Subject: Cargo drone for a mountain fire service

We are fitting out a mountain fire service that carries pumps, hose and water to ridges no vehicle can reach. We need a heavy-lift battery drone with four arms and a coaxial pair of rotors on each. We expect to take 40 a year, for this customer and others like it.

It must lift 150 kg on a 12 mm sling and drop it by remote command. The sling must be free to swing 30 degrees forward and aft. With that load we plan on 20 minutes in the air and a draw of 47 kW. The field chargers serve 88.8 V lithium batteries. Ready to fly with batteries but no load, it should weigh 169 kg.

It works from a platform 5 m square, and the turning blades must stay inside that. It travels in a trailer bay 2.3 m by 1.5 m and 1.8 m high. The propellers may come off for the road, with tools, but the crew must make the arms ready for road or flight without any. Batteries are changed with the trailer's small hoist, which lifts 40 kg.

It flies in rain. No single fault in the batteries or their wiring may stop a controlled landing. The ground crew must be able to cut power to the rotors without relying on the autopilot.

We are aiming at 70,000 euros each without batteries. You are a metalworking shop and don't laminate composites, so please don't build the design around that. Tooling made only for this aircraft should stay under 25,000 euros in all.

# The design

## What the load asks for

At the brief's limits the aircraft takes off at 169 + 150 = 319 kg. Twenty minutes at 47 kW needs 15.7 kWh. Two batteries of 88 Ah at 88.8 V hold 15.6 kWh.

My tally of the pieces is heavier: about 192 kg with batteries, plus 13 kg of cable. I therefore size the structure for 355 kg:

- Lift per arm in a loaded hover: 355 × 9.81 / 4 = 871 N.
- At the motors' peak torque, 64 N m against about 38 in the hover: 871 × 64 / 38 = 1,470 N.
- Pod and rotors weigh about 160 N, so the arm feels 710 N in the hover and 1,310 N at full thrust.

## Choices at the brief's limits

| Choice | Option | Result |
|---|---|---|
| Propeller | 60 in | Ideal hover power 41 kW at 319 kg; 47 kW leaves too little for losses |
| | **73 in** | 34 kW ideal; discs clear by at least 376 mm |
| | 85 in | Fits the platform, but neighbouring discs clear by only 71 mm |
| Battery | One unit | About 65 kg, too much for the hoist, and no second source |
| | **Two units** | 32.3 kg each |
| Stowing | Detachable arms | 16 power cores to part on every trip |
| | **Folding arms** | Cables stay connected |
| Frame skins | Carbon laminate | About 3 kg lighter, but bought outside |
| | **7075 sheet** | Cut in our own shop; serves the price |

## A frame that takes the arms' bending

Two 2.5 mm plates stand 120 mm apart on channel walls. At each corner an extruded collar holds an eight-sided arm root. At the middle of the collar's screws, full thrust gives 1,310 N × 1.132 m = 1,480 N m. Over 122.5 mm between the plates' middles that is 12.1 kN in each plate, shared by six M8 screws: 101 MPa of bearing pressure, in sheet that yields at about 500.

The two batteries drop through the middle into a sheet box. The payload rails and the release hang under it.

## Folding without tools

Front arms turn 145 degrees, and rear arms 105 degrees outside them. Each hinge has a 14 mm steel pin in bronze bushes.

The rear joint is the worst: 710 N × 0.882 m = 630 N m in a hover. It must stay shut without play, so the latch pulls 10 kN. A hand screw of M10 would need about 0.2 × 10 mm × 10 kN = 20 N m, too much for a knob. A toggle lever needs an estimated 170 N at its end and stands 5 degrees past dead centre when shut. An eccentric pivot sets the pull.

The latch and the hinge pin opposite together press the faces with 20 kN. The faces bear only on 40 mm wide lands above and below the cable way, which keeps them closed to roughly 20 kN × 40 mm = 800 N m. Full thrust gives 1,150 N m. The faces then part slightly, and the links and hinge pin carry the rest.

A ball-lock pin secures the lever. The same pin holds the folded arm.

The arm is a bought carbon tube, 100 × 2 mm. Where it leaves its sleeve, full thrust gives 1,310 N × 0.776 m / 14,800 mm³ = 69 MPa.

## Eight direct drives

Each rotor needs about 38 N m in the loaded hover. The motor is rated at 44 and peaks at 64, so no gearbox is needed. Stators and magnet rings are bought; we make the housings. Two 6005 bearings stand 114 mm apart between centres. The shaft is held both ways, because upper propellers pull and lower ones push.

The bell's spokes draw air through the coils. Each controller is rated at 150 A and sends its motor about 120 A in the hover.

## Dropping 150 kg

The release is a bought servo hook. Its beam carries the sling 20 mm from the pivot, and a pin holds the tail at 100 mm. The pin bears 1,470 × 20 / 100 = 294 N, and the servo has 800 N to draw it. The cross braces of the legs stand far enough off for the sling to swing.

## Pieces, materials and processes

| Pieces | Material | Process and what it asks |
|---|---|---|
| Frame plates | 7075-T6 | Laser; flat, all holes in one cut |
| Walls | 6063-T6 | Extruded channel, sawn; thick flanges for threads |
| Collars, roots | 6061-T6 | Extruded, sawn; constant section |
| Hinge knuckles, latch lever | 7075-T6 | Milled; open slots and large radii |
| Latch links | Wear steel 450 HB | Laser, then reamed eyes |
| Pins, rotor shafts | 42CrMo4 | Turned; bearing seats ground |
| Motor feet, hubs, cans | 6061-T6 | Turned; windows and holes milled |
| Battery box, pod covers | 5052-H32 | Laser and brake |
| Light bezels, cable liners, cross tees | PA12 | Powder printed; no tool |
| Battery guides | PA6-GF30 | Moulded; 1 degree of draft, 2.2 mm wall |

At 40 aircraft a year the battery guide, 160 a year, is the only moulded piece. The other special tools are extrusion dies and drilling jigs.

## Current, cables and the stop

The heavier build draws about 57 kW, or 57,000 / 88.8 = 640 A. Each battery has its own 800 A plug and fuse, and a contactor that bears 600 A continuously and 800 A for five minutes. Alone, either path would carry 640 A in the hover, or 740 A on low packs. That is too near 800 A to count on: whether it lasts until the aircraft is down, within the five minutes, has to be tested. It can't feed full thrust on all rotors.

Two cables tie the batteries' bus bars together, so that one battery can feed all rotors; they then carry 640 / 2 = 320 A, or 740 / 2 = 370 A on low packs. Without a fuse there, a short across one pair of bars could blow both batteries' fuses. The plus tie therefore has a 400 A fuse of the same quick kind, which at half their rating blows first. The space beside the batteries is open to rain, so it sits in a sealed holder.

Four power cores and two signal leads cross each fold in one upright row, so each bends alone. Folding draws out 111 mm of cable in front and 94 mm behind. A sprung slider in the tube takes it back.

Each contactor stays shut only while its coil has current, through the key switch and a relay in the radio. The ground crew can open both past the autopilot.

Sealed modules, deck gaskets and drains are meant to deal with rain.

## Assembly and service

1. Collars, roots and walls go on the bottom plate, then the electrics, then the top plate.
2. The battery box and legs are hung below.
3. Each arm is built complete with its pod and motors, then pinned to its root.
4. Its cores are bolted down through the hatches under the decks. Fuses and the autopilot are changed the same way, but the tie's fuse from the battery well, with the front battery out.
5. Propellers go on after the decks are closed, then the batteries, and last their latches.

To change a battery, the crew draws its plug, turns two latches and hoists it by the eye in its lid.

## Check against the brief

| Target | Verdict |
|---|---|
| 150 kg load | To be tested; hover torque about 38 of 44 N m |
| 20 minutes loaded | Missed: 15.6 kWh / 57 kW = 16 minutes |
| 47 kW | Missed: about 57 kW |
| 169 kg with batteries | Missed: about 205 kg with cables |
| 88.8 V | Met: 24 cells in series × 3.7 V |
| Platform 5 m square | Met: 4.27 × 4.08 m |
| Bay 2.3 × 1.5 × 1.8 m | Met: 2.07 × 1.31 × 1.58 m, propellers off |
| Arms stowed without tools | Met: two ball-lock pins and a toggle lever on each arm, all worked by hand |
| Hoist, 40 kg | Met: 32.3 kg, plus under 3 kg of copper in the lead |
| Sling swing, 30 degrees | Met: 34 forward, 40 aft |
| Remote drop | To be tested under load |
| Landing after a single power fault | Missed for a short across the bus bars: the tie's fuse saves the other pair of bars, but that pair feeds both rotors on only two arms, which can't land the aircraft. Each pair must feed one rotor on every arm. Four more 9 mm cores on each side then have to cross between the front and rear bays; their ducts and their way round the switchgear have to be worked out. The four rotors left would need about 2 × 38 = 76 N m each to hold the load, over their peak of 64, so it must be dropped first. Loss of one battery: to be tested, also on low packs, when the tie's 400 A fuse must bear 370 A until the aircraft is down |
| Stop past the autopilot | To be tested |
| Rain | To be tested |
| 70,000 euros; 25,000 euros of tooling | Not costed; sheet skins, sawn sections and a single mould serve both, but pieces, bought parts, dies and jigs must be priced before release |

The excess weight is mostly in motors, pods, hinges and switchgear. Held to 319 kg at take-off, the aircraft carries 319 − 205 = 114 kg. Another weak spot is the rear fold joint, whose faces part from about 70% of full thrust. To keep them shut, the latch must pull about 1,150 N m / 40 mm / 2 = 14 kN instead of 10. Its links, pins and lever force have to be worked out for that, and the joint needs a load test before the first flight.

Shedding the extra 205 − 169 = 36 kg has no cheap cure. Will the service accept 205 kg empty, with either 150 kg for 16 minutes or 312 − 205 = 107 kg for 20, at 57 kW × (312 / 355)^1.5 = 47 kW? Both times run the packs empty, so it must also say what reserve it wants.

The model below still feeds both rotors of an arm from the same bars, and its latches still pull 10 kN. It can't be released until both are changed, the costs are worked out and the service has answered.

design.py (build123d, millimetres) builds the pieces and their assembly, and ends with product, the parts list, where each made piece names the folder of its shop programs. Its other words: bodies: what moves as one, the first standing still; joins: how the copies of a body hold; joints: a tree, each at 0 in the pose drawn; stops: copies that meet at the end of a range; couples: gears, screws, belts and cables; followers: pushed along until they touch; springs: their two ends; cables: drawn only; order: each copy with the way it comes from, and how far; show: about six seconds of the product at work; carries: the load of its use; yearly: how many are made in a year; spec: the ratings, loads, sizes and flows of such a product; drives: what moves each axis; tools: tool points with their payload; balances: it walks, flies, swims or balances. Part 1 of 5:

FILE: design.py
"""Heavy-lift coaxial X8 drone: four folding arms, eight direct-drive rotors, two drop-in batteries. +X is the nose."""
import math
from functools import cache

from build123d import *


# ---- Centre frame: two plates with channel walls and four collars between them
ARM_Z = 1130
WALL_H, PLATE_T, DECK_T = 120, 2.5, 2
FLOOR_Z, CEILING_Z = ARM_Z - WALL_H / 2, ARM_Z + WALL_H / 2
BELLY_Z, TOP_Z = FLOOR_Z - PLATE_T, CEILING_Z + PLATE_T
GASKET_T, GASKET_GAP, GASKET_W, GASKET_MARGIN = 1.5, 1, 8, 1  # a washer at each deck screw keeps the gap
STRIP_Z, DECK_Z = TOP_Z + DECK_T, TOP_Z + GASKET_GAP + DECK_T
NOSE_X, TAIL_X, SIDE_Y = 490, -455, 340
WALL_W, WALL_WEB, WALL_FLANGE, WALL_SCREW_IN = 16, 1.5, 5, 9  # channel section
CROSS_X, INNER_Y, INNER_L = 238, 262, 540  # walls round the battery well
WALL_GAP = 0.4  # filled with polyurethane sealant, as are the walls' beds and the cable ways
FRONT_HATCH = ((264, -204), (465, -204), (465, 204), (366, 204), (366, 62), (264, 62))  # under the decks
REAR_HATCH, HATCH_R = ((-430, -14), (-312, -14), (-312, -62), (-264, -62), (-264, 204), (-430, 204)), 15
FRONT_MID_SCREWS, REAR_MID_SCREWS = [(356, -222), (356, 222), (347, 78)], [(-345, 222), (-288, -82), (-412, -32)]  # hold the decks down on their gaskets
DRAINS, DRAIN_D = ((465, 0), (-430, 0)), 4
SIDE_SCREWS_X, END_SCREWS_Y = (-240, -132, -25, 25, 132, 240), (-215, -105, 0, 105, 215)  # close enough that the top plate doesn't buckle between them
DUCT_Y, DUCT_Z, DUCT_D = 205, ARM_Z + 22, 38  # cable ways through the cross walls
NOSE_SEAMS_Y, NOSE_SCREWS_Y, NOSE_SCREWS_Z = 144, 209, (ARM_Z - 27, ARM_Z + 37)
GROOVE_W, GROOVE_DEPTH, DECK_GROOVES_Y = 4, 0.6, (32, 80, 130, 165, 200, 230)
CROSS_GROOVES_IN = (26, 40)  # short grooves close the middle panels, so far from the deck's inner and outer edge
STRIP_X0, STRIP_X1 = 5, 266
STRIP_SLOTS = ((-75, 34, 24), (0, 46, 20), (75, 34, 24))  # place, length, width
ANTENNA_AT, ANTENNA_D, ANTENNA_H = (-316, 311), 28, 150

# ---- Arms
FRONT_MOUTH, FRONT_HEADING, FRONT_HINGE, FRONT_FOLD = (476, 366), 48, 275, 145  # fold angle
REAR_MOUTH, REAR_HEADING, REAR_HINGE, REAR_FOLD = (-437, 360), 126, 165, 105  # fold angle
ARM_L = 1047  # collar's mouth to rotor axis
COLLAR_L, COLLAR_W, COLLAR_BEVEL, COLLAR_RUN = 130, 110, 32, 40
COLLAR_SCREWS_X, COLLAR_SCREWS_Y, COLLAR_THREAD = (-52, -85, -118), 45, 17
COLLAR_POCKET, COLLAR_LAND_W = (86, 68, 3.5), 16  # lighten it under both plates and clear the leg socket's screw heads; a land takes the root's screws
ROOT_W, ROOT_H, ROOT_BEVEL, ROOT_R = 96, 108, 26, 10
ROOT_WALL, ROOT_CAP, ROOT_BEAD_W = 2, 5, 14  # a bead inside the top and the bottom takes the screws
ROOT_SCREWS_X, KNUCKLE_SCREWS_X = (-65, -105), (-78, -40)
BOND = 0.2  # glue line in a bonded socket
KNUCKLE_L, KNUCKLE_WALL, KNUCKLE_FLOOR, KNUCKLE_BORE = 92, 4, 12, 78
FLANGE_W, FLANGE_H, FLANGE_BEVEL, ROOT_FLANGE_T, ARM_FLANGE_T = 110, 122, 18, 22, 12
SLEEVE_L, SLEEVE_D, RIB_L, RIB_H, RIB_FILLET = 106, 107, 96, 40, 10
PIN_Y, PIN_D, LUG_R, LUG_Z = 67.5, 14, 12, 35
BUSH_D, BUSH_L, BUSH_FLANGE_D, BUSH_FLANGE_T = 16, 17, 22, 1
FORK_GAP = RIB_H + 2 * BUSH_FLANGE_T + 0.3
PIN_GRIP, PIN_HEAD_D, PIN_HEAD_H, PIN_FLATS = 2 * LUG_Z + 0.3, 19, 6, 16
HEEL_R, HEEL_REACH, LEVER_HEEL_REACH = 3, (14, 27), (4, 8)  # flat stops
PARK_AT, PARK_R = (20, -4.5), 8  # the hole that holds a folded arm, from the hinge pin, and the lug round it
# The latch is a toggle: a lever on the arm draws two bowed links, which are pinned to the root. Links, pins and knuckles are its spring; it is set to pull 10 kN.
LATCH_X, LEVER_T, LEVER_L, LEVER_SWING = 11, 21, 175, 45
LEVER_GAP, LEVER_WEB, LEVER_HUB_R, LEVER_KNEE, KNOB_R = LEVER_T + 0.4, 10, 10, 100, 8
CRANK, OVER_CENTRE = 24, 5  # from the lever's pivot to the links' pin, and the degrees that this stands past dead centre
LINK_T, LINK_PLAY, LINK_R, LINK_BOW, LINK_PIN_D, LINK_SWING = 5, 0.3, 9.5, 16, 10, 60
WAIST_D, WAIST_L, THROW, PIN_FOOT_D = 12, LEVER_T + 0.2, 0.8, 10  # the lever's pivot is an eccentric that sets the pull
BACK_OFF = 38  # the eccentric is drawn so many degrees before the middle of its throw, and is set about as far past it
LATCH_BUSH_L, LATCH_BUSH_FLANGE = 10, (18, 2)
LEVER_BUSH, CRANK_BUSH, CRANK_PIN_L = (14, WAIST_D, 20), (12, LINK_PIN_D + 0.04, LEVER_WEB), 20  # outside, bore, length
LAND_W, FACE_RELIEF = 40, 0.5  # the halves bear only over and under the cable way, where the pull does most
SAFETY_AT, SAFETY_D, SAFETY_HOLE, SAFETY_GRIP = (61, -67), 8, 8.1, 2 * LUG_Z  # goes through the rib and the shut lever
LEVER_EYE_D, LEVER_EYE_BACK = 9.5, 0.6  # the lever's eye takes the safety pin wherever the eccentric is set
KEEPER_X = -72
TUBE_D, TUBE_WALL = 100, 2
DOWEL_D, DOWEL_L, KNUCKLE_DOWEL_X = 5, 12, 30  # dowels clock the tube in its knuckle and the pod on the tube
CORE_D, SIGNAL_D = 9, 6  # an arm's four cores and two signal leads cross the fold in one upright row, so that each bends alone
ROW_SLOT, LINER_L, LINER_WALL, LINER_FLARE = (CORE_D + 1, 4 * CORE_D + 2 * SIGNAL_D + 1), 34, 2, 24
ROD_D, ROD_WALL, ROD_Z, SPRING_D, SPRING_WIRE, SPRING_COILS, SPRING_L, SPRING_FREE = 10, 1, 35, 13, 1, 45, 175, 280  # two springs in each tube draw the row back as the arm opens
SLIDER_X, SLIDER_L, BRIDGE_T, SLIDER_SPARE = LINER_L + SPRING_L, 20, 6, 3
BRIDGE_X = SLIDER_X + SLIDER_L + SLIDER_SPARE

# ---- Pods
POD_L, POD_W, POD_SIDE_Z, POD_SLOPE, POD_TOP_Z = 200, 200, 106, 41, 163
POD_INNER_T, POD_OUTER_T, COVER_T, COVER_BEND_R, COVER_TOP_Z = 3, 2, 1, 3, 153
BEVEL_X, BEVEL = 60, 30  # the flanks turn in toward the end plate, so that the blue bars shine outward
SEAT_Z, SEAT_T, SEAT_SKIN = 152, 12, 2
SEAT_X0, SEAT_X1 = -POD_L / 2 + POD_INNER_T, POD_L / 2 - POD_OUTER_T
SEAT_SCREWS_Y, SEAT_THREAD = 36, 16
COVER_SCREWS_X, COVER_SCREW_Z = 80, 148.5
CLAMP_T, CLAMP_D, CLAMP_H, CLAMP_EAR, CLAMP_GAP, PINCH_Z = 14, 120, 204, 46, 7, 72
CLAMP_BOLTS = [(y, z) for y in (-13, 13) for z in (-88, 88)]
CLAMP_XS = (-POD_L / 2 - CLAMP_T, SEAT_X1 - CLAMP_T)  # one outside the inner plate, one inside the end plate
TUBE_END_X = SEAT_X1  # the tube runs through the pod and butts on the end plate
TUBE_DUCT_X, TUBE_DUCT_D = 56, 34  # where each controller's leads leave the tube
ESC_X0, ESC_X1, ESC_W, ESC_H, ESC_SCREWS = -64, 22, 96, 48, ((-58, 54), (10, -54), (-58, -54), (10, 54))
ESC_FIN_H, FAN_W, FAN_L, FAN_AT = 32, 42, 24, (48, 80)
INLET_SLOT, INLET_PITCH, OUTLET = (34, 6), 9, (76, 34, 46)  # cooling air enters by the inner plate and leaves by the seats
BEZEL_X, BEZEL_L, BEZEL_H, BEZEL_T, BEZEL_SCREWS = 7, 176, 164, 3, 72
BLUE_BAR, AMBER_BAR = (76, 22, 112), (-48, 36, 92)  # place, width, length
LENS_FACETS = 6
LIGHT_BOARD_X, LIGHT_BOARD_L, LIGHT_BOARD_W, LIGHT_BOARD_SCREWS = 9, 152, 100, ((-20, 38), (48, -38))
LIGHT_BOSS_H, BOARD_T = 18, 1.6

# ---- Motors; heights are taken from the seat's face
MOTOR_D, NECK_D, NECK_H, SKIRT_D, SKIRT_Z, FOOT_H, FOOT_WALL = 198, 114, 28, 186, 42, 48, 1.5
FOOT_FLOOR, FOOT_PILOT_D, FOOT_PILOT_H, FOOT_BORE = 5, 44, 3, 36
FOOT_DRAIN_PCD, FOOT_DRAIN_COUNT, GUTTER_L, GUTTER_H = 106, 3, 14, 2  # rain leaves an upper foot through its floor and gutters under its rim
MOUNT_PCD, PHASE_X, PHASE_YS, PHASE_D, PHASE_SLOT, PHASE_GROMMET_H = 66, 47, (-11, 0, 11), 6, (35, 11), 6
HUB_Z0, HUB_Z1, HUB_FLANGE_D, HUB_FLANGE_Z, HUB_COLUMN_D, HUB_WAIST_D, HUB_BORE = 3, 136, 80, 16, 53, 48, 43
HUB_DISC_Z0, HUB_DISC_Z1, HUB_SHOULDER_D = 67, 82, 116
BEARING_ID, BEARING_OD, BEARING_W, BEARING_Z0, END_PLAY = 25, 47, 12, 10, 0.1  # 6005-2RS
BEARING_Z1 = HUB_Z1 - BEARING_W
BEARING_SEAT = BEARING_OD - 0.03  # P7 in aluminium; the rings are shrunk in with a retaining compound for 180 C
STATOR_ID, STATOR_D, STATOR_Z, STACK, SLOTS, POLES, COIL_END = 110, 180.6, 70, 28, 36, 42, 9
MAGNET_ID, MAGNET_Z, MAGNET_H = 182, 68, STACK + 4
CAN_Z0, CAN_Z1, CAN_ID = 50, 130, 194
CAN_SEAM = (61, 1.1, 0.5)  # height, width, depth
BELL_SPIGOT, BELL_WEB_Z, BELL_RIM_Z, BELL_VANE_Z, BELL_VANE_D, BELL_BOSS_D, PROP_Z = 7, 138, 142, 148, 176, 72, 160
SPOKES, CAP_T, CAP_SCREWS_R = 6, 1, 78
BELL_POCKET_D, BELL_POCKET_Z = 14, 156  # lighten the boss from below
SHAFT_HEAD_D, SHAFT_HEAD_H, SHAFT_SEAT_D, SHAFT_WAIST_D, SHAFT_BORE, SHAFT_PLUG = 32, 14, 26, 24.6, 20, 22
RETAINER_D, RETAINER_T, SPACER_D, SPACER_BORE, EDGE = 31, 4, 30, 26, 0.3
PROP_R, PROP_HUB_T, PROP_PCD, PROP_WASHER_D, PROP_WASHER_T = 927, 30, 52, 72, 5
BLADE = [  # radius, leading edge, trailing edge, thickness, pitch angle
    (0, 44, -44, 40, 0), (35, 43, -43, 39, 0), (70, 42, -42, 31, 4), (105, 47, -50, 25, 12), (140, 57, -71, 21, 19), (180, 66, -90, 19, 22),
    (225, 69, -95, 17, 22), (290, 69, -89, 15, 18.5), (380, 68, -78, 13, 14.5), (490, 66, -63, 11, 11), (600, 64, -48, 9.5, 9), (710, 62, -33, 8, 8),
    (790, 60, -22, 7, 7), (845, 57, -15, 6, 6.5), (880, 46, -11, 5, 6.5), (908, 26, -8, 3.5, 6), (PROP_R, 3, -6, 1.5, 6)]
PROP_HEADINGS = (132, 138, 47, 43, 38, 49, 128, 125)  # upper and lower of each arm, as parked

# ---- Landing gear
LEG_TOP, LEG_TILT, LEG_HEADING, LEG_D, LEG_WALL = (380, 272), 11.5, 38, 40, 2
PAD_T, SOCKET_HEAD_D, SOCKET_HEAD_L, SOCKET_D, SOCKET_L, SOCKET_FLOOR, SOCKET_PCD, SOCKET_BORE = 8, 56, 26, 48, 125, 30, 40, 24
FOOT_D, FOOT_L, FOOT_SOLE = 44, 44, 22
BRACE_Z, BRACE_D, BRACE_WALL, RUNG_X = 455, 30, 2, 240
TEE_D, TEE_L, TEE_BRANCH_D, BRANCH_D, BRANCH_L, CROSS_TEE_L, CROSS_BRANCH_L = 46, 92, 36, 38, 62, 44, 62
TEE_BOSS_Z, TEE_SHOULDER, TEE_FILLET = (-15, 28), 31, 6.5  # the mill leaves a square boss at the branch's foot
TEE_SEAT, CROSS_SEAT, TEE_BOLT_X, TEE_EAR_W, TEE_EAR_H, TEE_SLIT = 26, 19, -33, 16, 20, 2
LEG_TOP_Z = BELLY_Z - PAD_T
LEG_L = (LEG_TOP_Z - FOOT_D / 2) / math.cos(math.radians(LEG_TILT))  # socket's face to the centre of the foot's ball

# ---- Batteries, their box and the payload rails
PACK_L, PACK_W, PACK_X, PACK_TOP_Z, PACK_R, PACK_PLAY = 222, 284, 121, ARM_Z + 180, 8, 1.5
POST_WALL, POST_LEG, POST_TONGUE, POST_PEG, POST_PEG_D = 4, 22, 2, (92, 153), 5  # four nylon posts between the plates guide each pack
PACK_SEAM_Y, LID_PANEL = 110, (206, 170, 0.8)
HOIST_Y, HOIST_POCKET, HOIST_BAR_D, SCOOP = -16, (50, 26, 26), 8, (84, 24, 44)  # a sunk hoist eye, and finger room behind and under each grip
HANDLE_Y, HANDLE_DROP, HANDLE_SPAN, HANDLE_D, HANDLE_LEG, HANDLE_LIFT = 129, 8.5, 150, 12, 75, 50  # pull-up handles lie behind the guides
GRIP_D, GRIP_L = 24, 100  # the latches press on these foam grips
BOX_L, BOX_W, BOX_Z, BOX_T, BOX_END_T, BOX_R, BOX_LIP_Y = 590, 486, 755, 1.5, 2, 2, 281
BOX_SIDE_FLANGE, BOX_FOOT_FLANGE, RIVETS_Z, MAT_T, DOUBLER_T = 22, 32, (785, 910, 1035), 3, 3
VENT_ROWS_Z, VENT_H, END_VENT, SIDE_VENT = (825, 885, 945), 14, (68, 102), (96, 136)  # length, pitch
PACK_Z = BOX_Z + BOX_T + MAT_T
GUIDE_L, GUIDE_Y, GUIDE_W, GUIDE_RAIL_W, GUIDE_RAIL_H, GUIDE_WALL, GUIDE_FOOT, GUIDE_DRAFT = 234, 144, 96, 38, 30, 2.2, 3, 1
GUIDE_H, GUIDE_SCREWS = PACK_TOP_Z - TOP_Z + 1.5, ((-70, 9), (70, 9), (-108, 68), (108, 68))
BUTTON_Y, BUTTON_REACH, BUTTON_W, BUTTON_T = 20, 47, 22, 8
DETENT_R, DETENT_D, DETENT_L, DETENT_BALL, DETENT_DEPTH, PEG_D, PEG_H = 14, 6, 7, 5, 1, 5, 5
FRONT_SOCKET, REAR_SOCKET, SOCKET_SCREWS = (300, 120), (-360, -80), (27, 39)
RECEPTACLE, RECEPTACLE_H, RECEPTACLE_DROP, RECEPTACLE_FLANGE = (60, 62), 42, 10, (72, 92, 10)
PLUG, PLUG_H, LEAD = (44, 64), 48, (23, 56)
LOOP_SPAN, LOOP_TOP_Z, LOOP_HEADING = 190, ARM_Z + 445, 25
RAIL_Y, RAIL_W, RAIL_H, RAIL_WALL, RAIL_BOLTS_X = 152, 30, 45, 2, 277
RAIL_Z, RAIL_GAP = BOX_Z - RAIL_H / 2, 2 * RAIL_Y - RAIL_W
MOUNT_X, MOUNT_T, MOUNT_H, MOUNT_SCREWS_Z = 255, 14, 40, (-9, 9)
RELEASE_L, RELEASE_H, RELEASE_SCREWS_X, RELEASE_TRAVEL = 130, 42, 45, 32
RELEASE_X = 25  # under the aircraft's centre of gravity; a 12 mm sling swings 34 deg forward and 40 aft before it meets a brace
RELEASE_DUCT, SMALL_DUCT_D = (272, 170), 12

# ---- Electrics under the decks
OUTLET_AT = (286, -49)  # the front contactor's outlet; the rear bay has the same switchgear, turned half round
BAR_W, BAR_T, BAR_PITCH, MINUS_BAR_AT = 20, 10, 29, (72, 15)
BAR_YS = [-BAR_PITCH * k for k in range(6)]  # the feed, four branches and a post; every bolt stands under a hatch
INSULATOR_H, BAR_POST_H, POST_FLATS, POST_THREAD = 30, 60, 20, 13
FUSE_POST_H = BAR_POST_H + BAR_T
CONTACTOR_D, CONTACTOR_H, CONTACTOR_PITCH, CONTACTOR_THREAD, CONTACTOR_EARS = 60, 54, 32, 14, 68
MAIN_FUSE, BRANCH_FUSE = (62, 89, 25, 6.4, 38, 32), (43, 62, 22, 4.8, 27, 21)  # between holes, overall, a blade's width and thickness, the body's diameter and length
PALM_T, LUG_T, LUG_SPLAY, DISC_T, POWER_PIN = 3, 2, 45, 2, 16
PRECHARGER_AT = (-6, -75)
TIE_FUSE_AT, TIE_FUSE, TIE_GLANDS, TIE_FUSE_SCREWS = (98, -170), (104, 40, 50), (18, 120, 28), [(35, 12), (-35, 12)]  # beside the front battery; the glands' diameter, length over both and height
TRAY_X, TRAY_STEP, TRAY_W, TRAY_TOP_Z, TRAY_T = 402, (372, 20), 440, ARM_Z + 48, 1.5
TRAY_FEET, TRAY_FOOT_D, TRAY_FOOT_H = [(412, -190), (412, -34), (382, 116)], 7.1, 16
TRAY_Z = FLOOR_Z + TRAY_FOOT_H
HUB_BOARD_AT, HUB_BOARD_L, HUB_BOARD_W, HUB_BOARD_SCREWS, STANDOFF_H = (422, 116), 104, 176, (30, 82), 10
HUB_ROWS = (("rear left upper", "front left upper", "front left lower", "rear left lower"), ("rear right upper", "front right upper", "front right lower", "rear right lower"),
            ("rear battery", "autopilot A", "autopilot B", "front battery"), (None, "autopilot C", "autopilot D", "receiver"),
            ("key A", "stop A", "stop B", "key B"), ("contactor A", "radio", "release", "contactor B"), (None,) * 4, ("supply A", None, None, "supply B"))
HUB_PLUGS = {name: (24 * i - 36, 68 - 19 * k) for k, row in enumerate(HUB_ROWS) for i, name in enumerate(row) if name}
AUTOPILOT_AT, RADIO_AT, RECEIVER_AT, CONVERTERS, CONVERTER_SCREWS = (438, -34), (438, -150), (-415, -48), ((-415, 154), (-415, 54)), 35
GEL_D, GEL_H, GEL_THREAD, GEL_PLACES = 10, 12, 5, (36, 23)
CARRIER, CARRIER_SCREWS = (116, 60), (53, 18)  # the autopilot and its mounts lift out of the hatch on this plate
SWITCH_Y, SWITCH_D, SWITCH_HOLE_D, SWITCH_L = -150, 16, 16.2, 35
LAMP_OFFSET, LAMP_D, LAMP_HOLE_D, LAMP_L = 30, 8, 8.2, 20

LEAD_IN, PRESS = 0.5, 0.03  # chamfer at the mouth of a fit, and how far a dowel's hole is reamed under size
PITCH = {3: 0.5, 4: 0.7, 5: 0.8, 6: 1, 8: 1.25, 10: 1.5}
CLEARANCE = {3: 3.4, 4: 4.5, 5: 5.5, 6: 6.6, 8: 9, 10: 11}
CLINCH_HOLE, WASHER_T = {3: 4.2, 4: 5.4, 5: 6.4}, 1.6
UP, DOWN = (Align.CENTER, Align.CENTER, Align.MIN), (Align.CENTER, Align.CENTER, Align.MAX)
FLIP = Rot(180, 0, 0)


def sin(degrees):
    return math.sin(math.radians(degrees))


def cos(degrees):
    return math.cos(math.radians(degrees))


def tan(degrees):
    return math.tan(math.radians(degrees))


def circle_of(diameter, count, start=45):
    return [(diameter / 2 * cos(start + 360 * k / count), diameter / 2 * sin(start + 360 * k / count)) for k in range(count)]


def corners(x, y):
    return [(i * x, j * y) for i in (-1, 1) for j in (-1, 1)]


def facing(at, normal):
    """A place on a face: its z points out of the metal."""
    return Plane(at, z_dir=normal).location


def level(points, z, turn=0):
    return [Pos(x, y, z) * Rot(turn, 0, 0) for x, y in points]


def drill(places, diameter, depth):
    with Locations(*places):
        Cylinder(diameter / 2, depth, align=DOWN, mode=Mode.SUBTRACT)


def drilled_depth(size, thread):
    return thread + 3 * PITCH[size]


def tap(places, size, thread):
    """Blind threads, with the core hole three pitches deeper."""
    drill(places, size, thread)
    drill(places, round(size - PITCH[size], 1), drilled_depth(size, thread))


def lead_in(places, diameter):
    with Locations(*places):
        Cone(diameter / 2 - LEAD_IN, diameter / 2 + LEAD_IN, 2 * LEAD_IN, align=DOWN, mode=Mode.SUBTRACT)


def pierce(points, diameter):
    with Locations(*points):
        Circle(diameter / 2, mode=Mode.SUBTRACT)


def octagon(w, h, bevel, r, grow=0):
    w, h, bevel = w / 2 + grow, h / 2 + grow, bevel + grow * (2 - math.sqrt(2))
    with BuildSketch() as s:
        Polygon((w, bevel - h), (w, h - bevel), (w - bevel, h), (bevel - w, h), (-w, h - bevel), (-w, bevel - h), (bevel - w, -h), (w - bevel, -h), align=None)
        fillet(s.vertices(), r + grow)
    return s.sketch


def belt(*wheels):
    """The outline round circles (x, y, r) that are listed anticlockwise; r = 0 is a corner."""
    ways = [math.degrees(math.atan2(b[1] - a[1], b[0] - a[0]) - math.acos((a[2] - b[2]) / math.dist(a[:2], b[:2]))) for a, b in zip(wheels, wheels[1:] + wheels[:1])]
    rim = lambda wheel, way: (wheel[0] + wheel[2] * cos(way), wheel[1] + wheel[2] * sin(way))
    with BuildSketch() as s:
        with BuildLine():
            for k, wheel in enumerate(wheels):
                if wheel[2]:
                    ThreePointArc(rim(wheel, ways[k - 1]), rim(wheel, ways[k - 1] + (ways[k] - ways[k - 1]) % 360 / 2), rim(wheel, ways[k]))
                Line(rim(wheel, ways[k]), rim(wheels[(k + 1) % len(wheels)], ways[k]))
        make_face()
    return s.sketch


def turned(*profile):
    """A body of revolution about z from its half section (radius, z)."""
    with BuildPart() as p:
        with BuildSketch(Plane.XZ):
            Polygon(*profile, align=None)
        revolve(axis=Axis.Z)
    return p.part


def tube(diameter, bore, length):
    return turned((bore / 2, 0), (diameter / 2, 0), (diameter / 2, length), (bore / 2, length))


def ring_profile(diameter, bore, length, edge):
    """A tube with all four edges chamfered."""
    r, b, e = diameter / 2, bore / 2, edge
    return [(b + e, 0), (r - e, 0), (r, e), (r, length - e), (r - e, length), (b + e, length), (b, length - e), (b, e)]


def spoked_windows(r0, r1, spoke, corner):
    with BuildSketch() as s:
        Circle(r1)
        Circle(r0, mode=Mode.SUBTRACT)
        with PolarLocations(r1 / 2 + 1, SPOKES):
            Rectangle(r1 + 2, spoke, mode=Mode.SUBTRACT)
        fillet(s.vertices(), corner)
    return s.sketch


# ---- Where the arms and legs stand: front left, front right, rear left, rear right
CORNERS = ("front left", "front right", "rear left", "rear right")
MOUTHS = [Pos(x, side * y) * Rot(0, 0, side * heading) for (x, y), heading in ((FRONT_MOUTH, FRONT_HEADING), (REAR_MOUTH, REAR_HEADING)) for side in (1, -1)]
HINGES, FOLDS, HINGE_SIDES = [FRONT_HINGE] * 2 + [REAR_HINGE] * 2, [FRONT_FOLD] * 2 + [REAR_FOLD] * 2, (1, -1, -1, 1)
LEG_PLANS = [Pos(i * LEG_TOP[0], j * LEG_TOP[1]) * Rot(0, 0, j * (90 - i * (90 - LEG_HEADING))) for i in (1, -1) for j in (1, -1)]


def spot(place, x=0, y=0, z=0):
    return tuple(round(v, 3) for v in (place * Pos(x, y, z)).position)


def way(place, x=0, y=0, z=1):
    return tuple(round(v, 5) for v in (place * Pos(x, y, z)).position - place.position)


def on_collars(xs, ys, mouths=MOUTHS):
    return [spot(m, x, y)[:2] for m in mouths for x in xs for y in ys]


COLLAR_YS = (-COLLAR_SCREWS_Y, COLLAR_SCREWS_Y)
SIDE_HOLES = [(x, j * (SIDE_Y - WALL_SCREW_IN)) for j in (1, -1) for x in SIDE_SCREWS_X]
INNER_HOLES = [(x, j * (INNER_Y + WALL_SCREW_IN)) for j in (1, -1) for x in SIDE_SCREWS_X]
FRONT_HOLES = [(x, y) for x in (NOSE_X - WALL_SCREW_IN, CROSS_X + WALL_SCREW_IN) for y in END_SCREWS_Y]
REAR_HOLES = [(x, y) for x in (TAIL_X + WALL_SCREW_IN, -CROSS_X - WALL_SCREW_IN) for y in END_SCREWS_Y]
GUIDES = [Pos(i * PACK_X, j * GUIDE_Y, TOP_Z) * Rot(0, 0, 90 - 90 * j) for i in (1, -1) for j in (1, -1)]
SOCKETS = (FRONT_SOCKET, REAR_SOCKET)
ANTENNAS = [(ANTENNA_AT[0], j * ANTENNA_AT[1]) for j in (1, -1)]
PACK_CORNERS = [Pos(x, 0, ARM_Z) * turn for x in (PACK_X, -PACK_X) for turn in (Rot(0, 0, 0), Rot(180, 0, 0), Rot(0, 180, 0), Rot(0, 0, 180))]
CONTACTORS = [Rot(0, 0, turn) * Pos(*OUTLET_AT, FLOOR_Z) for turn in (0, 180)]
PLUS_BARS, MINUS_BARS = ([place * Pos(*at) for place in CONTACTORS] for at in ((0, 0, BAR_POST_H), (*MINUS_BAR_AT, INSULATOR_H)))  # each plus bar starts on its contactor's outlet
INSULATORS = [spot(bar, 0, y)[:2] for bar in MINUS_BARS for y in (BAR_YS[0], BAR_YS[-1])]
BAR_POSTS = [spot(bar, 0, y)[:2] for bar in PLUS_BARS for y in (CONTACTOR_PITCH + MAIN_FUSE[0], BAR_YS[-1])]
FUSE_POSTS = [spot(bar, BRANCH_FUSE[0], y)[:2] for bar in PLUS_BARS for y in BAR_YS[1:-1]]
CONVERTER_HOLES = [(x, y + j * CONVERTER_SCREWS) for x, y in CONVERTERS for j in (1, -1)]
TIE_FUSE_HOLES = [(TIE_FUSE_AT[0] + x, TIE_FUSE_AT[1] + y) for x, y in TIE_FUSE_SCREWS]
CONTACTOR_SCREWS = [(CONTACTOR_PITCH + j * CONTACTOR_EARS) / 2 for j in (1, -1)]
CONTACTOR_HOLES = [spot(place, 0, y)[:2] for place in CONTACTORS for y in CONTACTOR_SCREWS]
SOCKET_HOLES = [(x + u, y + v) for x, y in SOCKETS for u, v in corners(*SOCKET_SCREWS)]
FRONT_DECK_HOLES, REAR_DECK_HOLES = FRONT_HOLES + FRONT_MID_SCREWS, REAR_HOLES + REAR_MID_SCREWS


# ================================================================ Centre frame
def frame_outline():
    half, tip, lip = COLLAR_W / 2, COLLAR_W / 2 - COLLAR_BEVEL, 2
    with BuildSketch() as s:
        with Locations(((NOSE_X + TAIL_X) / 2, 0)):
            Rectangle(NOSE_X - TAIL_X, 2 * SIDE_Y)
        with Locations(*MOUTHS):
            Polygon((-COLLAR_L, -half), (-COLLAR_RUN, -half), (-lip, -tip - lip), (-lip, tip + lip), (-COLLAR_RUN, half), (-COLLAR_L, half), align=None)
    return s.sketch


def round_pack(grow):
    with BuildSketch() as s:
        RectangleRounded(PACK_L + 2 * grow, PACK_W + 2 * grow, PACK_R + grow)
    return s.sketch


def hatch(outline, grow=0):
    with BuildSketch() as s:
        Polygon(*outline, align=None)
        fillet(s.vertices(), HATCH_R)
        if grow:
            offset(amount=grow)
    return s.sketch


def frame_plate():
    with BuildSketch() as s:
        add(frame_outline())
        with Locations((PACK_X, 0), (-PACK_X, 0)):
            add(round_pack(PACK_PLAY + POST_TONGUE), mode=Mode.SUBTRACT)
        pierce([spot(corner, *POST_PEG)[:2] for corner in PACK_CORNERS], POST_PEG_D + 0.5)
        pierce(on_collars(COLLAR_SCREWS_X, COLLAR_YS), CLEARANCE[8])
        pierce(SIDE_HOLES + INNER_HOLES + FRONT_HOLES + REAR_HOLES, CLEARANCE[5] + 0.3)
    return s.sketch


def make_bottom_plate():
    with BuildPart() as p:
        with BuildSketch():
            add(frame_plate())
            pierce([spot(leg)[:2] for leg in LEG_PLANS], SOCKET_PCD + 14)
            pierce(INSULATORS + BAR_POSTS + FUSE_POSTS, CLEARANCE[8])
            pierce(CONVERTER_HOLES + CONTACTOR_HOLES + TRAY_FEET + TIE_FUSE_HOLES, CLEARANCE[5])
            pierce(DRAINS, DRAIN_D)
            pierce([RELEASE_DUCT], SMALL_DUCT_D)
            with Locations((0, 200), (0, -200)):  # lightening, and a drain into the box
                RectangleRounded(400, 60, 20, mode=Mode.SUBTRACT)
        extrude(amount=PLATE_T)
    return p.part


def make_top_plate():
    with BuildPart() as p:
        with BuildSketch():
            add(frame_plate())
            add([hatch(FRONT_HATCH), hatch(REAR_HATCH)], mode=Mode.SUBTRACT)
            with Locations(*corners(PACK_X, GUIDE_Y + 52)):  # lightening under the guides
                RectangleRounded(150, 60, 15, mode=Mode.SUBTRACT)
            with Locations(*SOCKETS):
                RectangleRounded(RECEPTACLE[0] + 1, RECEPTACLE[1] + 1, 6, mode=Mode.SUBTRACT)
            pierce(SOCKET_HOLES, CLINCH_HOLE[4])
            pierce(on_collars(ROOT_SCREWS_X, [0]), CLEARANCE[5])
            pierce([spot(g, *at)[:2] for g in GUIDES for at in GUIDE_SCREWS] + FRONT_MID_SCREWS + REAR_MID_SCREWS, CLINCH_HOLE[5])
            pierce(ANTENNAS, 10.5)
        extrude(amount=PLATE_T)
    return p.part


def make_pack_post():
    """Lines a corner of a pack's way from plate to plate; the origin is the pack's middle. Its tongues lie against the plates' edges, and the other hand is the same post upside down."""
    reach, outer, (peg_x, peg_y) = WALL_H / 2 + PLATE_T, PACK_PLAY + POST_WALL, POST_PEG
    with BuildPart() as p:
        extrude(round_pack(outer), WALL_H / 2, both=True)
        extrude(round_pack(PACK_PLAY + POST_TONGUE - 0.2), reach, both=True)
        extrude(round_pack(PACK_PLAY), reach, both=True, mode=Mode.SUBTRACT)
        chamfer([edge for k in (0, -1) for edge in p.faces().sort_by(Axis.Z)[k].inner_wires()[0].edges()], 2 * LEAD_IN)
        with Locations((PACK_L / 2 - POST_LEG, PACK_W / 2 - POST_LEG, 0)):
            Box(2 * POST_LEG, 2 * POST_LEG, 3 * WALL_H, align=(Align.MIN, Align.MIN, Align.CENTER), mode=Mode.INTERSECT)
        with Locations((peg_x, PACK_W / 2 + outer - 1, 0)):
            Box(3, peg_y - PACK_W / 2 - outer + 3, WALL_H, align=(Align.CENTER, Align.MIN, Align.CENTER))
        with Locations(Pos(peg_x, peg_y, WALL_H / 2), Pos(peg_x, peg_y, -WALL_H / 2) * FLIP):
            Cylinder(POST_PEG_D + 1, 5, align=DOWN)
            add(turned((0, 0), (POST_PEG_D / 2, 0), (POST_PEG_D / 2, PLATE_T - 1), (POST_PEG_D / 2 - LEAD_IN, PLATE_T - LEAD_IN), (0, PLATE_T - LEAD_IN)))
    return p.part


def gasket(outline):
    """Closed-cell EPDM, stuck under its deck and squeezed by a third."""
    with BuildPart() as p:
        with BuildSketch():
            add(hatch(outline, GASKET_MARGIN + GASKET_W))
            add(hatch(outline, GASKET_MARGIN), mode=Mode.SUBTRACT)
        extrude(amount=GASKET_T)
    return p.part


def make_front_gasket():
    return gasket(FRONT_HATCH)


def make_rear_gasket():
    return gasket(REAR_HATCH)


def deck(mouths, end_x, socket, holes, antennas=()):
    sign = math.copysign(1, end_x)
    with BuildPart() as p:
        with BuildSketch():
            add(frame_outline())
            with Locations((-sign * (400 - CROSS_X - 1), 0)):
                Rectangle(800, 1000, mode=Mode.SUBTRACT)
            with Locations((0, INNER_Y + 49), (0, -INNER_Y - 49)):
                Rectangle(2 * STRIP_X1 + 2, 100, mode=Mode.SUBTRACT)
            with Locations((-sign * 600, 0)):
                Rectangle(400, 1000, mode=Mode.SUBTRACT)
            with Locations(socket):
                RectangleRounded(RECEPTACLE_FLANGE[0] + 2, RECEPTACLE_FLANGE[1] + 2, 7, mode=Mode.SUBTRACT)
            pierce(holes, CLEARANCE[5] + 0.3)
            pierce(on_collars(COLLAR_SCREWS_X, COLLAR_YS, mouths), 15)
            pierce(on_collars(ROOT_SCREWS_X, [0], mouths), 12)
            if antennas:
                pierce(antennas, ANTENNA_D + 2)
        extrude(amount=DECK_T)
        extrude(Plane.XY.offset(DECK_T) * groove_pattern(end_x, socket), -GROOVE_DEPTH, mode=Mode.SUBTRACT)
    return p.part


def groove_pattern(end_x, socket):
    """The grooves in line with the socket start beyond it, toward the nose or the tail."""
    sign = math.copysign(1, end_x)
    with BuildSketch() as s:
        for y in [j * y for y in DECK_GROOVES_Y for j in (1, -1)]:
            x0 = socket[0] + sign * (RECEPTACLE_FLANGE[0] / 2 + 22) if abs(y - socket[1]) < RECEPTACLE_FLANGE[1] / 2 + 6 else sign * (CROSS_X + 10)
            x1 = end_x - sign * 9
            with Locations(((x0 + x1) / 2, y)):
                SlotCenterToCenter(abs(x1 - x0), GROOVE_W)
        panels = list(zip(DECK_GROOVES_Y[:2], DECK_GROOVES_Y[1:]))
        for x in (sign * (CROSS_X + CROSS_GROOVES_IN[0]), end_x - sign * CROSS_GROOVES_IN[1]):
            for y, length in [(j * (a + b) / 2, b - a) for a, b in panels for j in (1, -1)]:
                if math.dist((x, y), socket) > RECEPTACLE_FLANGE[1]:
                    with Locations((x, y)):
                        SlotOverall(length - 2 * GROOVE_W, GROOVE_W, rotation=90)
    return s.sketch


def make_front_deck():
    return deck(MOUTHS[:2], NOSE_X, FRONT_SOCKET, FRONT_DECK_HOLES)


def make_rear_deck():
    return deck(MOUTHS[2:], TAIL_X, REAR_SOCKET, REAR_DECK_HOLES, ANTENNAS)


STRIP_AT = ((STRIP_X0 + STRIP_X1) / 2, (INNER_Y + SIDE_Y) / 2)


def make_side_strip():
    with BuildPart() as p:
        with BuildSketch():
            RectangleRounded(STRIP_X1 - STRIP_X0, SIDE_Y - INNER_Y, 2)
            pierce([(x - STRIP_AT[0], y - STRIP_AT[1]) for x, y in SIDE_HOLES + INNER_HOLES if x > 0 and y > 0], CLEARANCE[5] + 0.3)
            for x, length, width in STRIP_SLOTS:
                with Locations((x, 0)):
                    SlotOverall(length, width, mode=Mode.SUBTRACT)
        extrude(amount=DECK_T)
    return p.part


def wall_section():
    """The extruded channel: its back lies on y = 0."""
    h, k = WALL_H / 2, WALL_H / 2 - WALL_FLANGE
    with BuildSketch() as s:
        Polygon((0, -h), (WALL_W, -h), (WALL_W, -k), (WALL_WEB, -k), (WALL_WEB, k), (WALL_W, k), (WALL_W, h), (0, h), align=None)
        fillet([v for v in s.vertices() if abs(v.X - WALL_WEB) < 0.01], 2)
        fillet([v for v in s.vertices() if abs(v.Y) > h - 0.01 or v.X > WALL_W - 0.01], 0.5)
    return s.sketch


def collar_meets(mouth, heading, side, axis, value):
    """Where a collar's flank, with the gap, crosses the line x or y = value: the other coordinate."""
    off = side * (COLLAR_W / 2 + WALL_GAP)
    x, y = mouth[0] - off * sin(heading), mouth[1] + off * cos(heading)
    return y + (value - x) * tan(heading) if axis == "x" else x + (value - y) / tan(heading)


NOSE_HALF, TAIL_HALF = collar_meets(FRONT_MOUTH, FRONT_HEADING, -1, "x", NOSE_X), collar_meets(REAR_MOUTH, REAR_HEADING, 1, "x", TAIL_X)
WALLS = {  # from, its mitre, to, its mitre, screws
    "side": (-collar_meets(FRONT_MOUTH, FRONT_HEADING, 1, "y", SIDE_Y), 90 - FRONT_HEADING, -collar_meets(REAR_MOUTH, REAR_HEADING, -1, "y", SIDE_Y), 90 - REAR_HEADING, SIDE_SCREWS_X),
    "nose": (-NOSE_HALF, FRONT_HEADING, NOSE_HALF, -FRONT_HEADING, END_SCREWS_Y),
    "tail": (-TAIL_HALF, 180 - REAR_HEADING, TAIL_HALF, REAR_HEADING - 180, END_SCREWS_Y),
    "cross": (WALL_GAP - INNER_Y, 0, INNER_Y - WALL_GAP, 0, END_SCREWS_Y),
    "inner": (-INNER_L / 2, 0, INNER_L / 2, 0, SIDE_SCREWS_X)}


def wall_taps(kind):
    return [facing((x, WALL_SCREW_IN, k * WALL_H / 2), (0, 0, k)) for x in WALLS[kind][4] for k in (1, -1)]


def wall(kind):
    x0, mitre0, x1, mitre1, _ = WALLS[kind]
    with BuildPart() as p:
        extrude(Plane.YZ.offset(x0) * wall_section(), x1 - x0)
        with BuildSketch():
            Polygon((x0 - tan(mitre0), -1), (x1 - tan(mitre1), -1), (x1 + 20 * tan(mitre1), 20), (x0 + 20 * tan(mitre0), 20), align=None)
        extrude(amount=WALL_H, both=True, mode=Mode.INTERSECT)
        drill(wall_taps(kind), 5, WALL_FLANGE + 1)
    return p.part


def make_side_wall():
    return wall("side")


def make_inner_wall():
    return wall("inner")


SWITCH_HOLE = facing((-SWITCH_Y, 0, 0), (0, -1, 0))
LAMP_HOLES = [facing((i * LAMP_OFFSET - SWITCH_Y, 0, 0), (0, -1, 0)) for i in (-1, 1)]


def make_tail_wall():
    with BuildPart() as p:
        add(wall("tail"))
        drill([SWITCH_HOLE], SWITCH_HOLE_D, WALL_WEB)
        drill(LAMP_HOLES, LAMP_HOLE_D, WALL_WEB)
    return p.part


NOSE_HOLES = [facing((i * NOSE_SCREWS_Y, 0, z - ARM_Z), (0, -1, 0)) for i in (1, -1) for z in NOSE_SCREWS_Z]
DUCT_HOLES = [facing((i * DUCT_Y, 0, DUCT_Z - ARM_Z), (0, -1, 0)) for i in (1, -1)]
SEAM_W, SEAM_DEPTH = 3, 0.5
SHORT_SEAM = (NOSE_SCREWS_Z[0] - ARM_Z + 9, NOSE_SCREWS_Z[1] - ARM_Z - 9)  # between each pair of screws


def make_nose_wall():
    with BuildPart() as p:
        add(wall("nose"))
        drill(NOSE_HOLES, CLEARANCE[5], WALL_WEB)
        with Locations((NOSE_SEAMS_Y, 0, 0), (-NOSE_SEAMS_Y, 0, 0)):
            Box(SEAM_W, 2 * SEAM_DEPTH, WALL_H, mode=Mode.SUBTRACT)
        with BuildSketch(Plane.XZ):
            with Locations(*[(i * NOSE_SCREWS_Y, sum(SHORT_SEAM) / 2) for i in (1, -1)]):
                SlotCenterToCenter(SHORT_SEAM[1] - SHORT_SEAM[0], SEAM_W, rotation=90)
        extrude(amount=-SEAM_DEPTH, mode=Mode.SUBTRACT)
    return p.part


def make_cross_wall():
    with BuildPart() as p:
        add(wall("cross"))
        drill(DUCT_HOLES, DUCT_D, WALL_WEB)
    return p.part


def grommet(hole, bore, wall):
    r, lip = hole / 2 + 0.15, hole / 2 + 1.5
    return turned((bore / 2, -2), (lip, -2), (lip, 0), (r, 0), (r, wall), (lip, wall), (lip, wall + 2), (bore / 2, wall + 2))


def make_duct_grommet():
    return grommet(DUCT_D, DUCT_D - 6, WALL_WEB)


def make_plate_grommet():
    return grommet(SMALL_DUCT_D, 5, PLATE_T)


def make_box_grommet():
    return grommet(SMALL_DUCT_D, 5, BOX_T)


def root_section(grow=0):
    return octagon(ROOT_W, ROOT_H, ROOT_BEVEL, ROOT_R, grow)


def collar_facet(j, k):
    """The flare at one corner of a collar's mouth."""
    return Plane((-COLLAR_RUN, j * COLLAR_W / 2, k * WALL_H / 2), z_dir=(COLLAR_BEVEL / COLLAR_RUN, j, k))


def collar_section():
    with BuildSketch() as s:
        RectangleRounded(COLLAR_W, WALL_H, 1)
        add(root_section(BOND), mode=Mode.SUBTRACT)
    return s.sketch


COLLAR_TAPS = [facing((x, y, k * WALL_H / 2), (0, 0, k)) for k in (1, -1) for x in COLLAR_SCREWS_X for y in COLLAR_YS]


def collar_pockets(k):
    """Of the top (1) or the underside (-1); they run out at the back."""
    length, width, _ = COLLAR_POCKET
    with BuildSketch() as s:
        for y, across in [(j * (width + COLLAR_LAND_W) / 4, (width - COLLAR_LAND_W) / 2) for j in (1, -1)] if k > 0 else [(0, width)]:
            with Locations((-COLLAR_L - 10, y)):
                RectangleRounded(length + 10, across, 10, align=(Align.MIN, Align.CENTER))
    return s.sketch


def make_collar():
    with BuildPart() as p:
        extrude(Plane.YZ * collar_section(), -COLLAR_L)
        for j, k in corners(1, 1):
            split(bisect_by=collar_facet(j, k), keep=Keep.BOTTOM)
        chamfer(p.faces().sort_by(Axis.X)[-1].inner_wires()[0].edges(), LEAD_IN)
        for k in (1, -1):
            extrude(Plane.XY.offset(k * WALL_H / 2) * collar_pockets(k), -k * COLLAR_POCKET[2], mode=Mode.SUBTRACT)
        tap(COLLAR_TAPS, 8, COLLAR_THREAD)
        drill([(x, 0, WALL_H / 2) for x in ROOT_SCREWS_X], CLEARANCE[5], 10)
    return p.part


def root_bore():
    with BuildSketch() as s:
        add(root_section(-ROOT_WALL))
        with Locations((0, ROOT_H / 2), (0, -ROOT_H / 2)):
            RectangleRounded(ROOT_BEAD_W, 2 * ROOT_CAP, 1.5, mode=Mode.SUBTRACT)
        fillet([v for v in s.vertices() if abs(abs(v.X) - ROOT_BEAD_W / 2) < 0.01 and abs(abs(v.Y) + ROOT_WALL - ROOT_H / 2) < 0.01], 1)
    return s.sketch


def root_taps(hinge):
    return [facing((x, 0, ROOT_H / 2), (0, 0, 1)) for x in ROOT_SCREWS_X] + [facing((hinge + x, 0, k * ROOT_H / 2), (0, 0, k)) for x in KNUCKLE_SCREWS_X for k in (1, -1)]


def root(hinge):
    with BuildPart() as p:
        with BuildSketch(Plane.YZ.offset(-COLLAR_L)):
            add(root_section())
            add(root_bore(), mode=Mode.SUBTRACT)
        extrude(amount=COLLAR_L + hinge - KNUCKLE_FLOOR)
        drill(root_taps(hinge), 5, ROOT_CAP + 1)
    return p.part


def make_front_root():
    return root(FRONT_HINGE)


def make_rear_root():
    return root(REAR_HINGE)


def make_antenna():
    with BuildPart() as p:
        Cylinder(ANTENNA_D / 2, ANTENNA_H, align=UP)
        fillet(p.edges().sort_by(Axis.Z)[-1], 5)
        Cylinder(5, 13, align=DOWN)
    return p.part


# ================================================================ Folding joints: x = 0 is the joint's face, the pin stands at +y, the latch at -y
def flange_section():
    return octagon(FLANGE_W, FLANGE_H, FLANGE_BEVEL, 4)


def swung(turn, x, y):
    return x * cos(turn) - y * sin(turn), x * sin(turn) + y * cos(turn)


def heel(turn, reach):
    """Centre of a stop heel, from its pivot, that meets a knuckle's flank once the two have turned so far."""
    return swung(turn, reach, FLANGE_W / 2 + HEEL_R - PIN_Y)


def park_hole(fold):
    """Lines up with the hole in the arm's rib when the arm is folded; the safety pin goes through both lugs and locks under the lower one."""
    x, y = swung(fold, *PARK_AT)
    return x, PIN_Y + y, LUG_Z


def hinge_lug(fold):
    heels = [(x, PIN_Y + y, HEEL_R) for x, y in (heel(fold, reach) for reach in HEEL_REACH)]
    return belt((-ROOT_FLANGE_T, PIN_Y - LUG_R, 0), (0, PIN_Y, LUG_R), *heels, (*park_hole(fold)[:2], PARK_R), (8 - ROOT_FLANGE_T, PIN_Y + 4, 8))

def latch_lug():
    return belt((0, 1 - FLANGE_W / 2, 0), (-ROOT_FLANGE_T, 1 - FLANGE_W / 2, 0), (-LATCH_X, -PIN_Y, LATCH_X))


def root_knuckle(fold):
    flank, back = FLANGE_W / 2, -ROOT_FLANGE_T
    with BuildPart() as p:
        extrude(Plane.YZ * root_section(KNUCKLE_WALL), -KNUCKLE_L)
        extrude(Plane.YZ * flange_section(), back)
        with BuildSketch():
            add(hinge_lug(fold))
            Polygon((back, flank - 1), (0, flank - 1), (0, PIN_Y), (back, PIN_Y), align=None)
        extrude(amount=LUG_Z, both=True)
        extrude(latch_lug(), RIB_H / 2, both=True)
        for side, gap in ((1, FORK_GAP), (-1, LEVER_GAP)):
            with Locations((0, side * (flank + 30), 0)):
                Box(80, 60, gap, mode=Mode.SUBTRACT)
        extrude(Plane.YZ.offset(-KNUCKLE_FLOOR) * root_section(BOND), -KNUCKLE_L, mode=Mode.SUBTRACT)
        chamfer(p.faces().sort_by(Axis.X)[0].inner_wires()[0].edges(), LEAD_IN)
        face, pin, eye = [facing((0, 0, 0), (1, 0, 0))], [(0, PIN_Y, LUG_Z)], [(-LATCH_X, -PIN_Y, RIB_H / 2)]
        for places, diameter, depth in ((face, KNUCKLE_BORE, KNUCKLE_FLOOR), (pin, PIN_D, 2 * LUG_Z), (eye, LINK_PIN_D, RIB_H),
                                        ([park_hole(fold)], SAFETY_HOLE, 2 * LUG_Z)):
            drill(places, diameter, depth)
            lead_in(places, diameter)
        drill([facing((x, 0, k * (ROOT_H / 2 + KNUCKLE_WALL)), (0, 0, k)) for x in KNUCKLE_SCREWS_X for k in (1, -1)], CLEARANCE[5], 6)
    return p.part


def make_front_knuckle():
    return root_knuckle(FRONT_FOLD)


def make_rear_knuckle():
    return root_knuckle(REAR_FOLD)


RIB_SPAN = 2 * (PIN_Y + LUG_R + 1)


def ribbed_sleeve(milled=False):
    """The flat on the hinge's side meets the stop heels; milled gives its corners as the first set-up leaves them."""
    with BuildSketch() as s:
        Circle(SLEEVE_D / 2)
        Rectangle(RIB_SPAN, RIB_H)
        Rectangle(FLANGE_W / 2, 2 * LUG_Z, align=(Align.MIN, Align.CENTER))
        on_sleeve = [v for v in s.vertices() if abs(math.hypot(v.X, v.Y) - SLEEVE_D / 2) < 0.01 and abs(v.Y) > 1]
        on_rib = [v for v in s.vertices() if abs(v.X - FLANGE_W / 2) < 0.01 and abs(v.Y) < LUG_Z - 1]
        fillet(on_sleeve + on_rib if milled else on_sleeve, RIB_FILLET)
    return s.sketch


def ribbed_flange():
    with BuildSketch() as s:
        add(flange_section())
        Rectangle(RIB_SPAN, RIB_H)
    return s.sketch


def rib_plan():
    return belt((0, PIN_Y, LUG_R), (-LUG_R, 0, 0), (LATCH_X, -PIN_Y, LATCH_X), (RIB_L - 8, -PIN_Y - LATCH_X + 8, 8), (RIB_L, FLANGE_W / 2 + 2, 0))


ECCENTRIC = swung(-BACK_OFF, 0, THROW)  # the latch pin's axis, from the lever's pivot
RIB_FITS = [((0, PIN_Y), BUSH_D - PRESS), ((LATCH_X + ECCENTRIC[0], ECCENTRIC[1] - PIN_Y), PIN_D)]
RIB_HOLES = [(SAFETY_AT, SAFETY_HOLE), ((PARK_AT[0], PIN_Y + PARK_AT[1]), SAFETY_HOLE)]
KNUCKLE_DOWEL = facing((KNUCKLE_DOWEL_X, -FLANGE_W / 2, 0), (0, -1, 0))


def make_arm_knuckle():
    with BuildPart() as p:
        extrude(Plane.YZ * ribbed_sleeve(), RIB_L)
        extrude(Plane.YZ * ribbed_flange(), ARM_FLANGE_T)
        with Locations((0, PIN_Y, 0)):
            Cylinder(LUG_R, RIB_H)
        extrude(rib_plan(), FLANGE_H, both=True, mode=Mode.INTERSECT)
        with BuildSketch(Plane.YZ):
            Circle(SLEEVE_D / 2)
        extrude(amount=SLEEVE_L)
        with Locations((RIB_L / 2, -FLANGE_W / 2 - 20, 0)):
            Box(RIB_L + 20, 40, LEVER_GAP, mode=Mode.SUBTRACT)
        for place, diameter, depth in ((facing((SLEEVE_L, 0, 0), (1, 0, 0)), TUBE_D + 2 * BOND, SLEEVE_L - KNUCKLE_FLOOR), (facing((0, 0, 0), (-1, 0, 0)), KNUCKLE_BORE, KNUCKLE_FLOOR),
                                       *[(Pos(*at, RIB_H / 2), diameter, RIB_H) for at, diameter in RIB_FITS + RIB_HOLES]):
            drill([place], diameter, depth)
            lead_in([place], diameter)
        for at, diameter in RIB_FITS:
            lead_in([Pos(*at, -RIB_H / 2) * FLIP], diameter)
        for near, far in ((LAND_W / 2, PIN_Y - LUG_R), (-RIB_SPAN / 2, -LAND_W / 2)):
            with Locations((0, (near + far) / 2, 0)):
                Box(2 * FACE_RELIEF, far - near, FLANGE_H, mode=Mode.SUBTRACT)
        drill([KNUCKLE_DOWEL], DOWEL_D - PRESS, DOWEL_L)
        lead_in([KNUCKLE_DOWEL], DOWEL_D - PRESS)
    return p.part


def horn(grow):
    """The way of the cables' row through a liner, or so far outside it; each cable's middle bends at a radius of 28."""
    half, face, wide = ROW_SLOT[0] / 2 + grow, FACE_RELIEF + grow, KNUCKLE_BORE / 2
    with BuildPart() as p:
        with BuildSketch(Plane.XZ) as s:
            Polygon((wide, 0), (wide, face), (half, face), (half, LINER_L), (-half, LINER_L), (-half, face), (-wide, face), (-wide, 0), align=None)
            fillet([v for v in s.vertices() if abs(abs(v.X) - half) < 0.01 and v.Y < LINER_L - 1], LINER_FLARE - grow)
        extrude(amount=ROW_SLOT[1] / 2 + grow, both=True)
    return p.part


ROD_PLACES, ROD_X = [(0, ROD_Z), (0, -ROD_Z)], KNUCKLE_FLOOR + LINER_WALL


def rod_bar():
    with BuildSketch() as s:
        SlotCenterToCenter(2 * ROD_Z, ROD_D + 2 * LINER_WALL + 1, rotation=90)
    return s.sketch


def make_fold_liner():
    """A flared slot in a knuckle's bore, z = 0 at the joint's face. The cables are potted in the root's liner and slide in the arm's, which also holds the rods."""
    rim, w = KNUCKLE_BORE / 2 - BOND, LINER_WALL
    with BuildPart() as p:
        add(horn(w))
        with Locations((0, 0, FACE_RELIEF)):
            Cylinder(rim, LINER_L, align=UP, mode=Mode.INTERSECT)
        add(turned((0, FACE_RELIEF), (rim, FACE_RELIEF), (rim, KNUCKLE_FLOOR), (rim + 4, KNUCKLE_FLOOR), (rim + 4, ROD_X), (rim - w, ROD_X), (rim - w, FACE_RELIEF + w), (0, FACE_RELIEF + w)))
        extrude(Plane.XY.offset(KNUCKLE_FLOOR) * rod_bar(), LINER_L - KNUCKLE_FLOOR)
        add(horn(0), mode=Mode.SUBTRACT)
        drill(level(ROD_PLACES, LINER_L), ROD_D + 2 * BOND, LINER_L - ROD_X)
        lead_in(level(ROD_PLACES, LINER_L), ROD_D + 2 * BOND)
    return p.part


ROD_L = BRIDGE_X + BRIDGE_T - ROD_X


def make_slider_rod():
    return tube(ROD_D, ROD_D - 2 * ROD_WALL, ROD_L)


def make_slider_spring():
    return tube(SPRING_D, SPRING_D - 2 * SPRING_WIRE, SPRING_L)


def make_cable_slider():
    """The row is potted in it; the springs push it down the tube with 24 N when the arm is open and 49 when it is folded."""
    with BuildPart() as p:
        with BuildSketch():
            add(rod_bar())
            RectangleRounded(*ROW_SLOT, 2, mode=Mode.SUBTRACT)
            pierce(ROD_PLACES, ROD_D + 0.6)
        extrude(amount=SLIDER_L)
    return p.part


def make_rod_bridge():
    """Holds the rods' far ends in the middle of the tube."""
    r = TUBE_D / 2 - TUBE_WALL - 0.5
    with BuildPart() as p:
        with BuildSketch():
            Circle(r)
            Circle(r - 3, mode=Mode.SUBTRACT)
            with Locations((0, ROD_Z + 2), (0, -ROD_Z - 2)):
                SlotCenterToCenter(4, ROD_D + 2 * LINER_WALL + 1, rotation=90)
            pierce(ROD_PLACES, ROD_D + 2 * BOND)
        extrude(amount=BRIDGE_T)
    return p.part


def drawn_out(fold):
    """How much cable a fold takes, pulled taut over both flares."""
    centre, r = (FACE_RELIEF + LINER_FLARE, PIN_Y - ROW_SLOT[0] / 2 - LINER_FLARE), LINER_FLARE + CORE_D / 2
    apart = math.degrees(math.atan2(*centre))
    return round(2 * math.hypot(*centre) * (sin(apart + fold / 2) - sin(apart)) + r * math.radians(fold))


PIN_WASHER_T = 2
HINGE_PIN = (PIN_GRIP, 10, 15, 2.65, 0)  # grip; the thread's size, length and relief; the length of a thinner foot
LATCH_PIN = (RIB_H + LATCH_BUSH_FLANGE[1] - 0.5, 8, 13, 2, (RIB_H - WAIST_L) / 2 + LATCH_BUSH_FLANGE[1] - 0.5)


def pin_profile(grip, size, length, relief, foot):
    r, head, tip, neck, core = PIN_D / 2 - 0.02, PIN_HEAD_D / 2, -grip - length, -grip - relief, round(size / 2 - 0.75 * PITCH[size], 1)
    end = PIN_FOOT_D / 2 - 0.02 if foot else r
    return [(0, tip), (size / 2 - 1, tip), (size / 2, tip + 1), (size / 2, neck), (core, neck), (core, -grip), (end - 0.5, -grip), (end, 0.5 - grip),
            *([(end, foot - grip), (r, foot - grip + r - end)] if foot else []), (r, 0), (head, 0), (head, PIN_HEAD_H - 1.5), (head - 1.5, PIN_HEAD_H), (0, PIN_HEAD_H)]


def headed_pin(sizes):
    with BuildPart() as p:
        add(turned(*pin_profile(*sizes)))
        with BuildSketch():
            RegularPolygon(PIN_FLATS / 2, 6, major_radius=False)
        extrude(amount=100, both=True, mode=Mode.INTERSECT)
    return p.part


def make_hinge_pin():
    return headed_pin(HINGE_PIN)


def waist_section():
    with BuildSketch() as s:
        with Locations((0, -THROW)):
            Circle(WAIST_D / 2 - 0.02)
    return s.sketch


def make_latch_pin():
    """The lever turns on its waist. Its head is turned until the lever shuts with 170 N at the knob, and its nut is locked at 10 N m."""
    with BuildPart() as p:
        add(headed_pin(LATCH_PIN))
        with BuildSketch(Plane.XY.offset(-RIB_H / 2)):
            Circle(PIN_D)
            add(waist_section(), mode=Mode.SUBTRACT)
        extrude(amount=WAIST_L / 2, both=True, mode=Mode.SUBTRACT)
    return p.part


def flanged_bush(bore, diameter, length, flange_d, flange_t):
    return turned((bore / 2, flange_t), (bore / 2, flange_t - length), (diameter / 2, flange_t - length), (diameter / 2, 0), (flange_d / 2, 0), (flange_d / 2, flange_t))


def make_hinge_bush():
    return flanged_bush(PIN_D, BUSH_D, BUSH_L, BUSH_FLANGE_D, BUSH_FLANGE_T)


def make_latch_bush():
    return flanged_bush(PIN_FOOT_D, PIN_D + PRESS, LATCH_BUSH_L, *LATCH_BUSH_FLANGE)


# Lever and links are drawn from the lever's pivot
CRANK_AT, LINK_EYE, LEVER_EYE = swung(OVER_CENTRE, CRANK, 0), (-2 * LATCH_X, 0), (SAFETY_AT[0] - LATCH_X - LEVER_EYE_BACK, SAFETY_AT[1] + PIN_Y)
LEVER_FITS = [((0, 0), LEVER_BUSH[0] - PRESS), (CRANK_AT, CRANK_BUSH[0] - PRESS)]
BOW_AT = (0, -12.5)
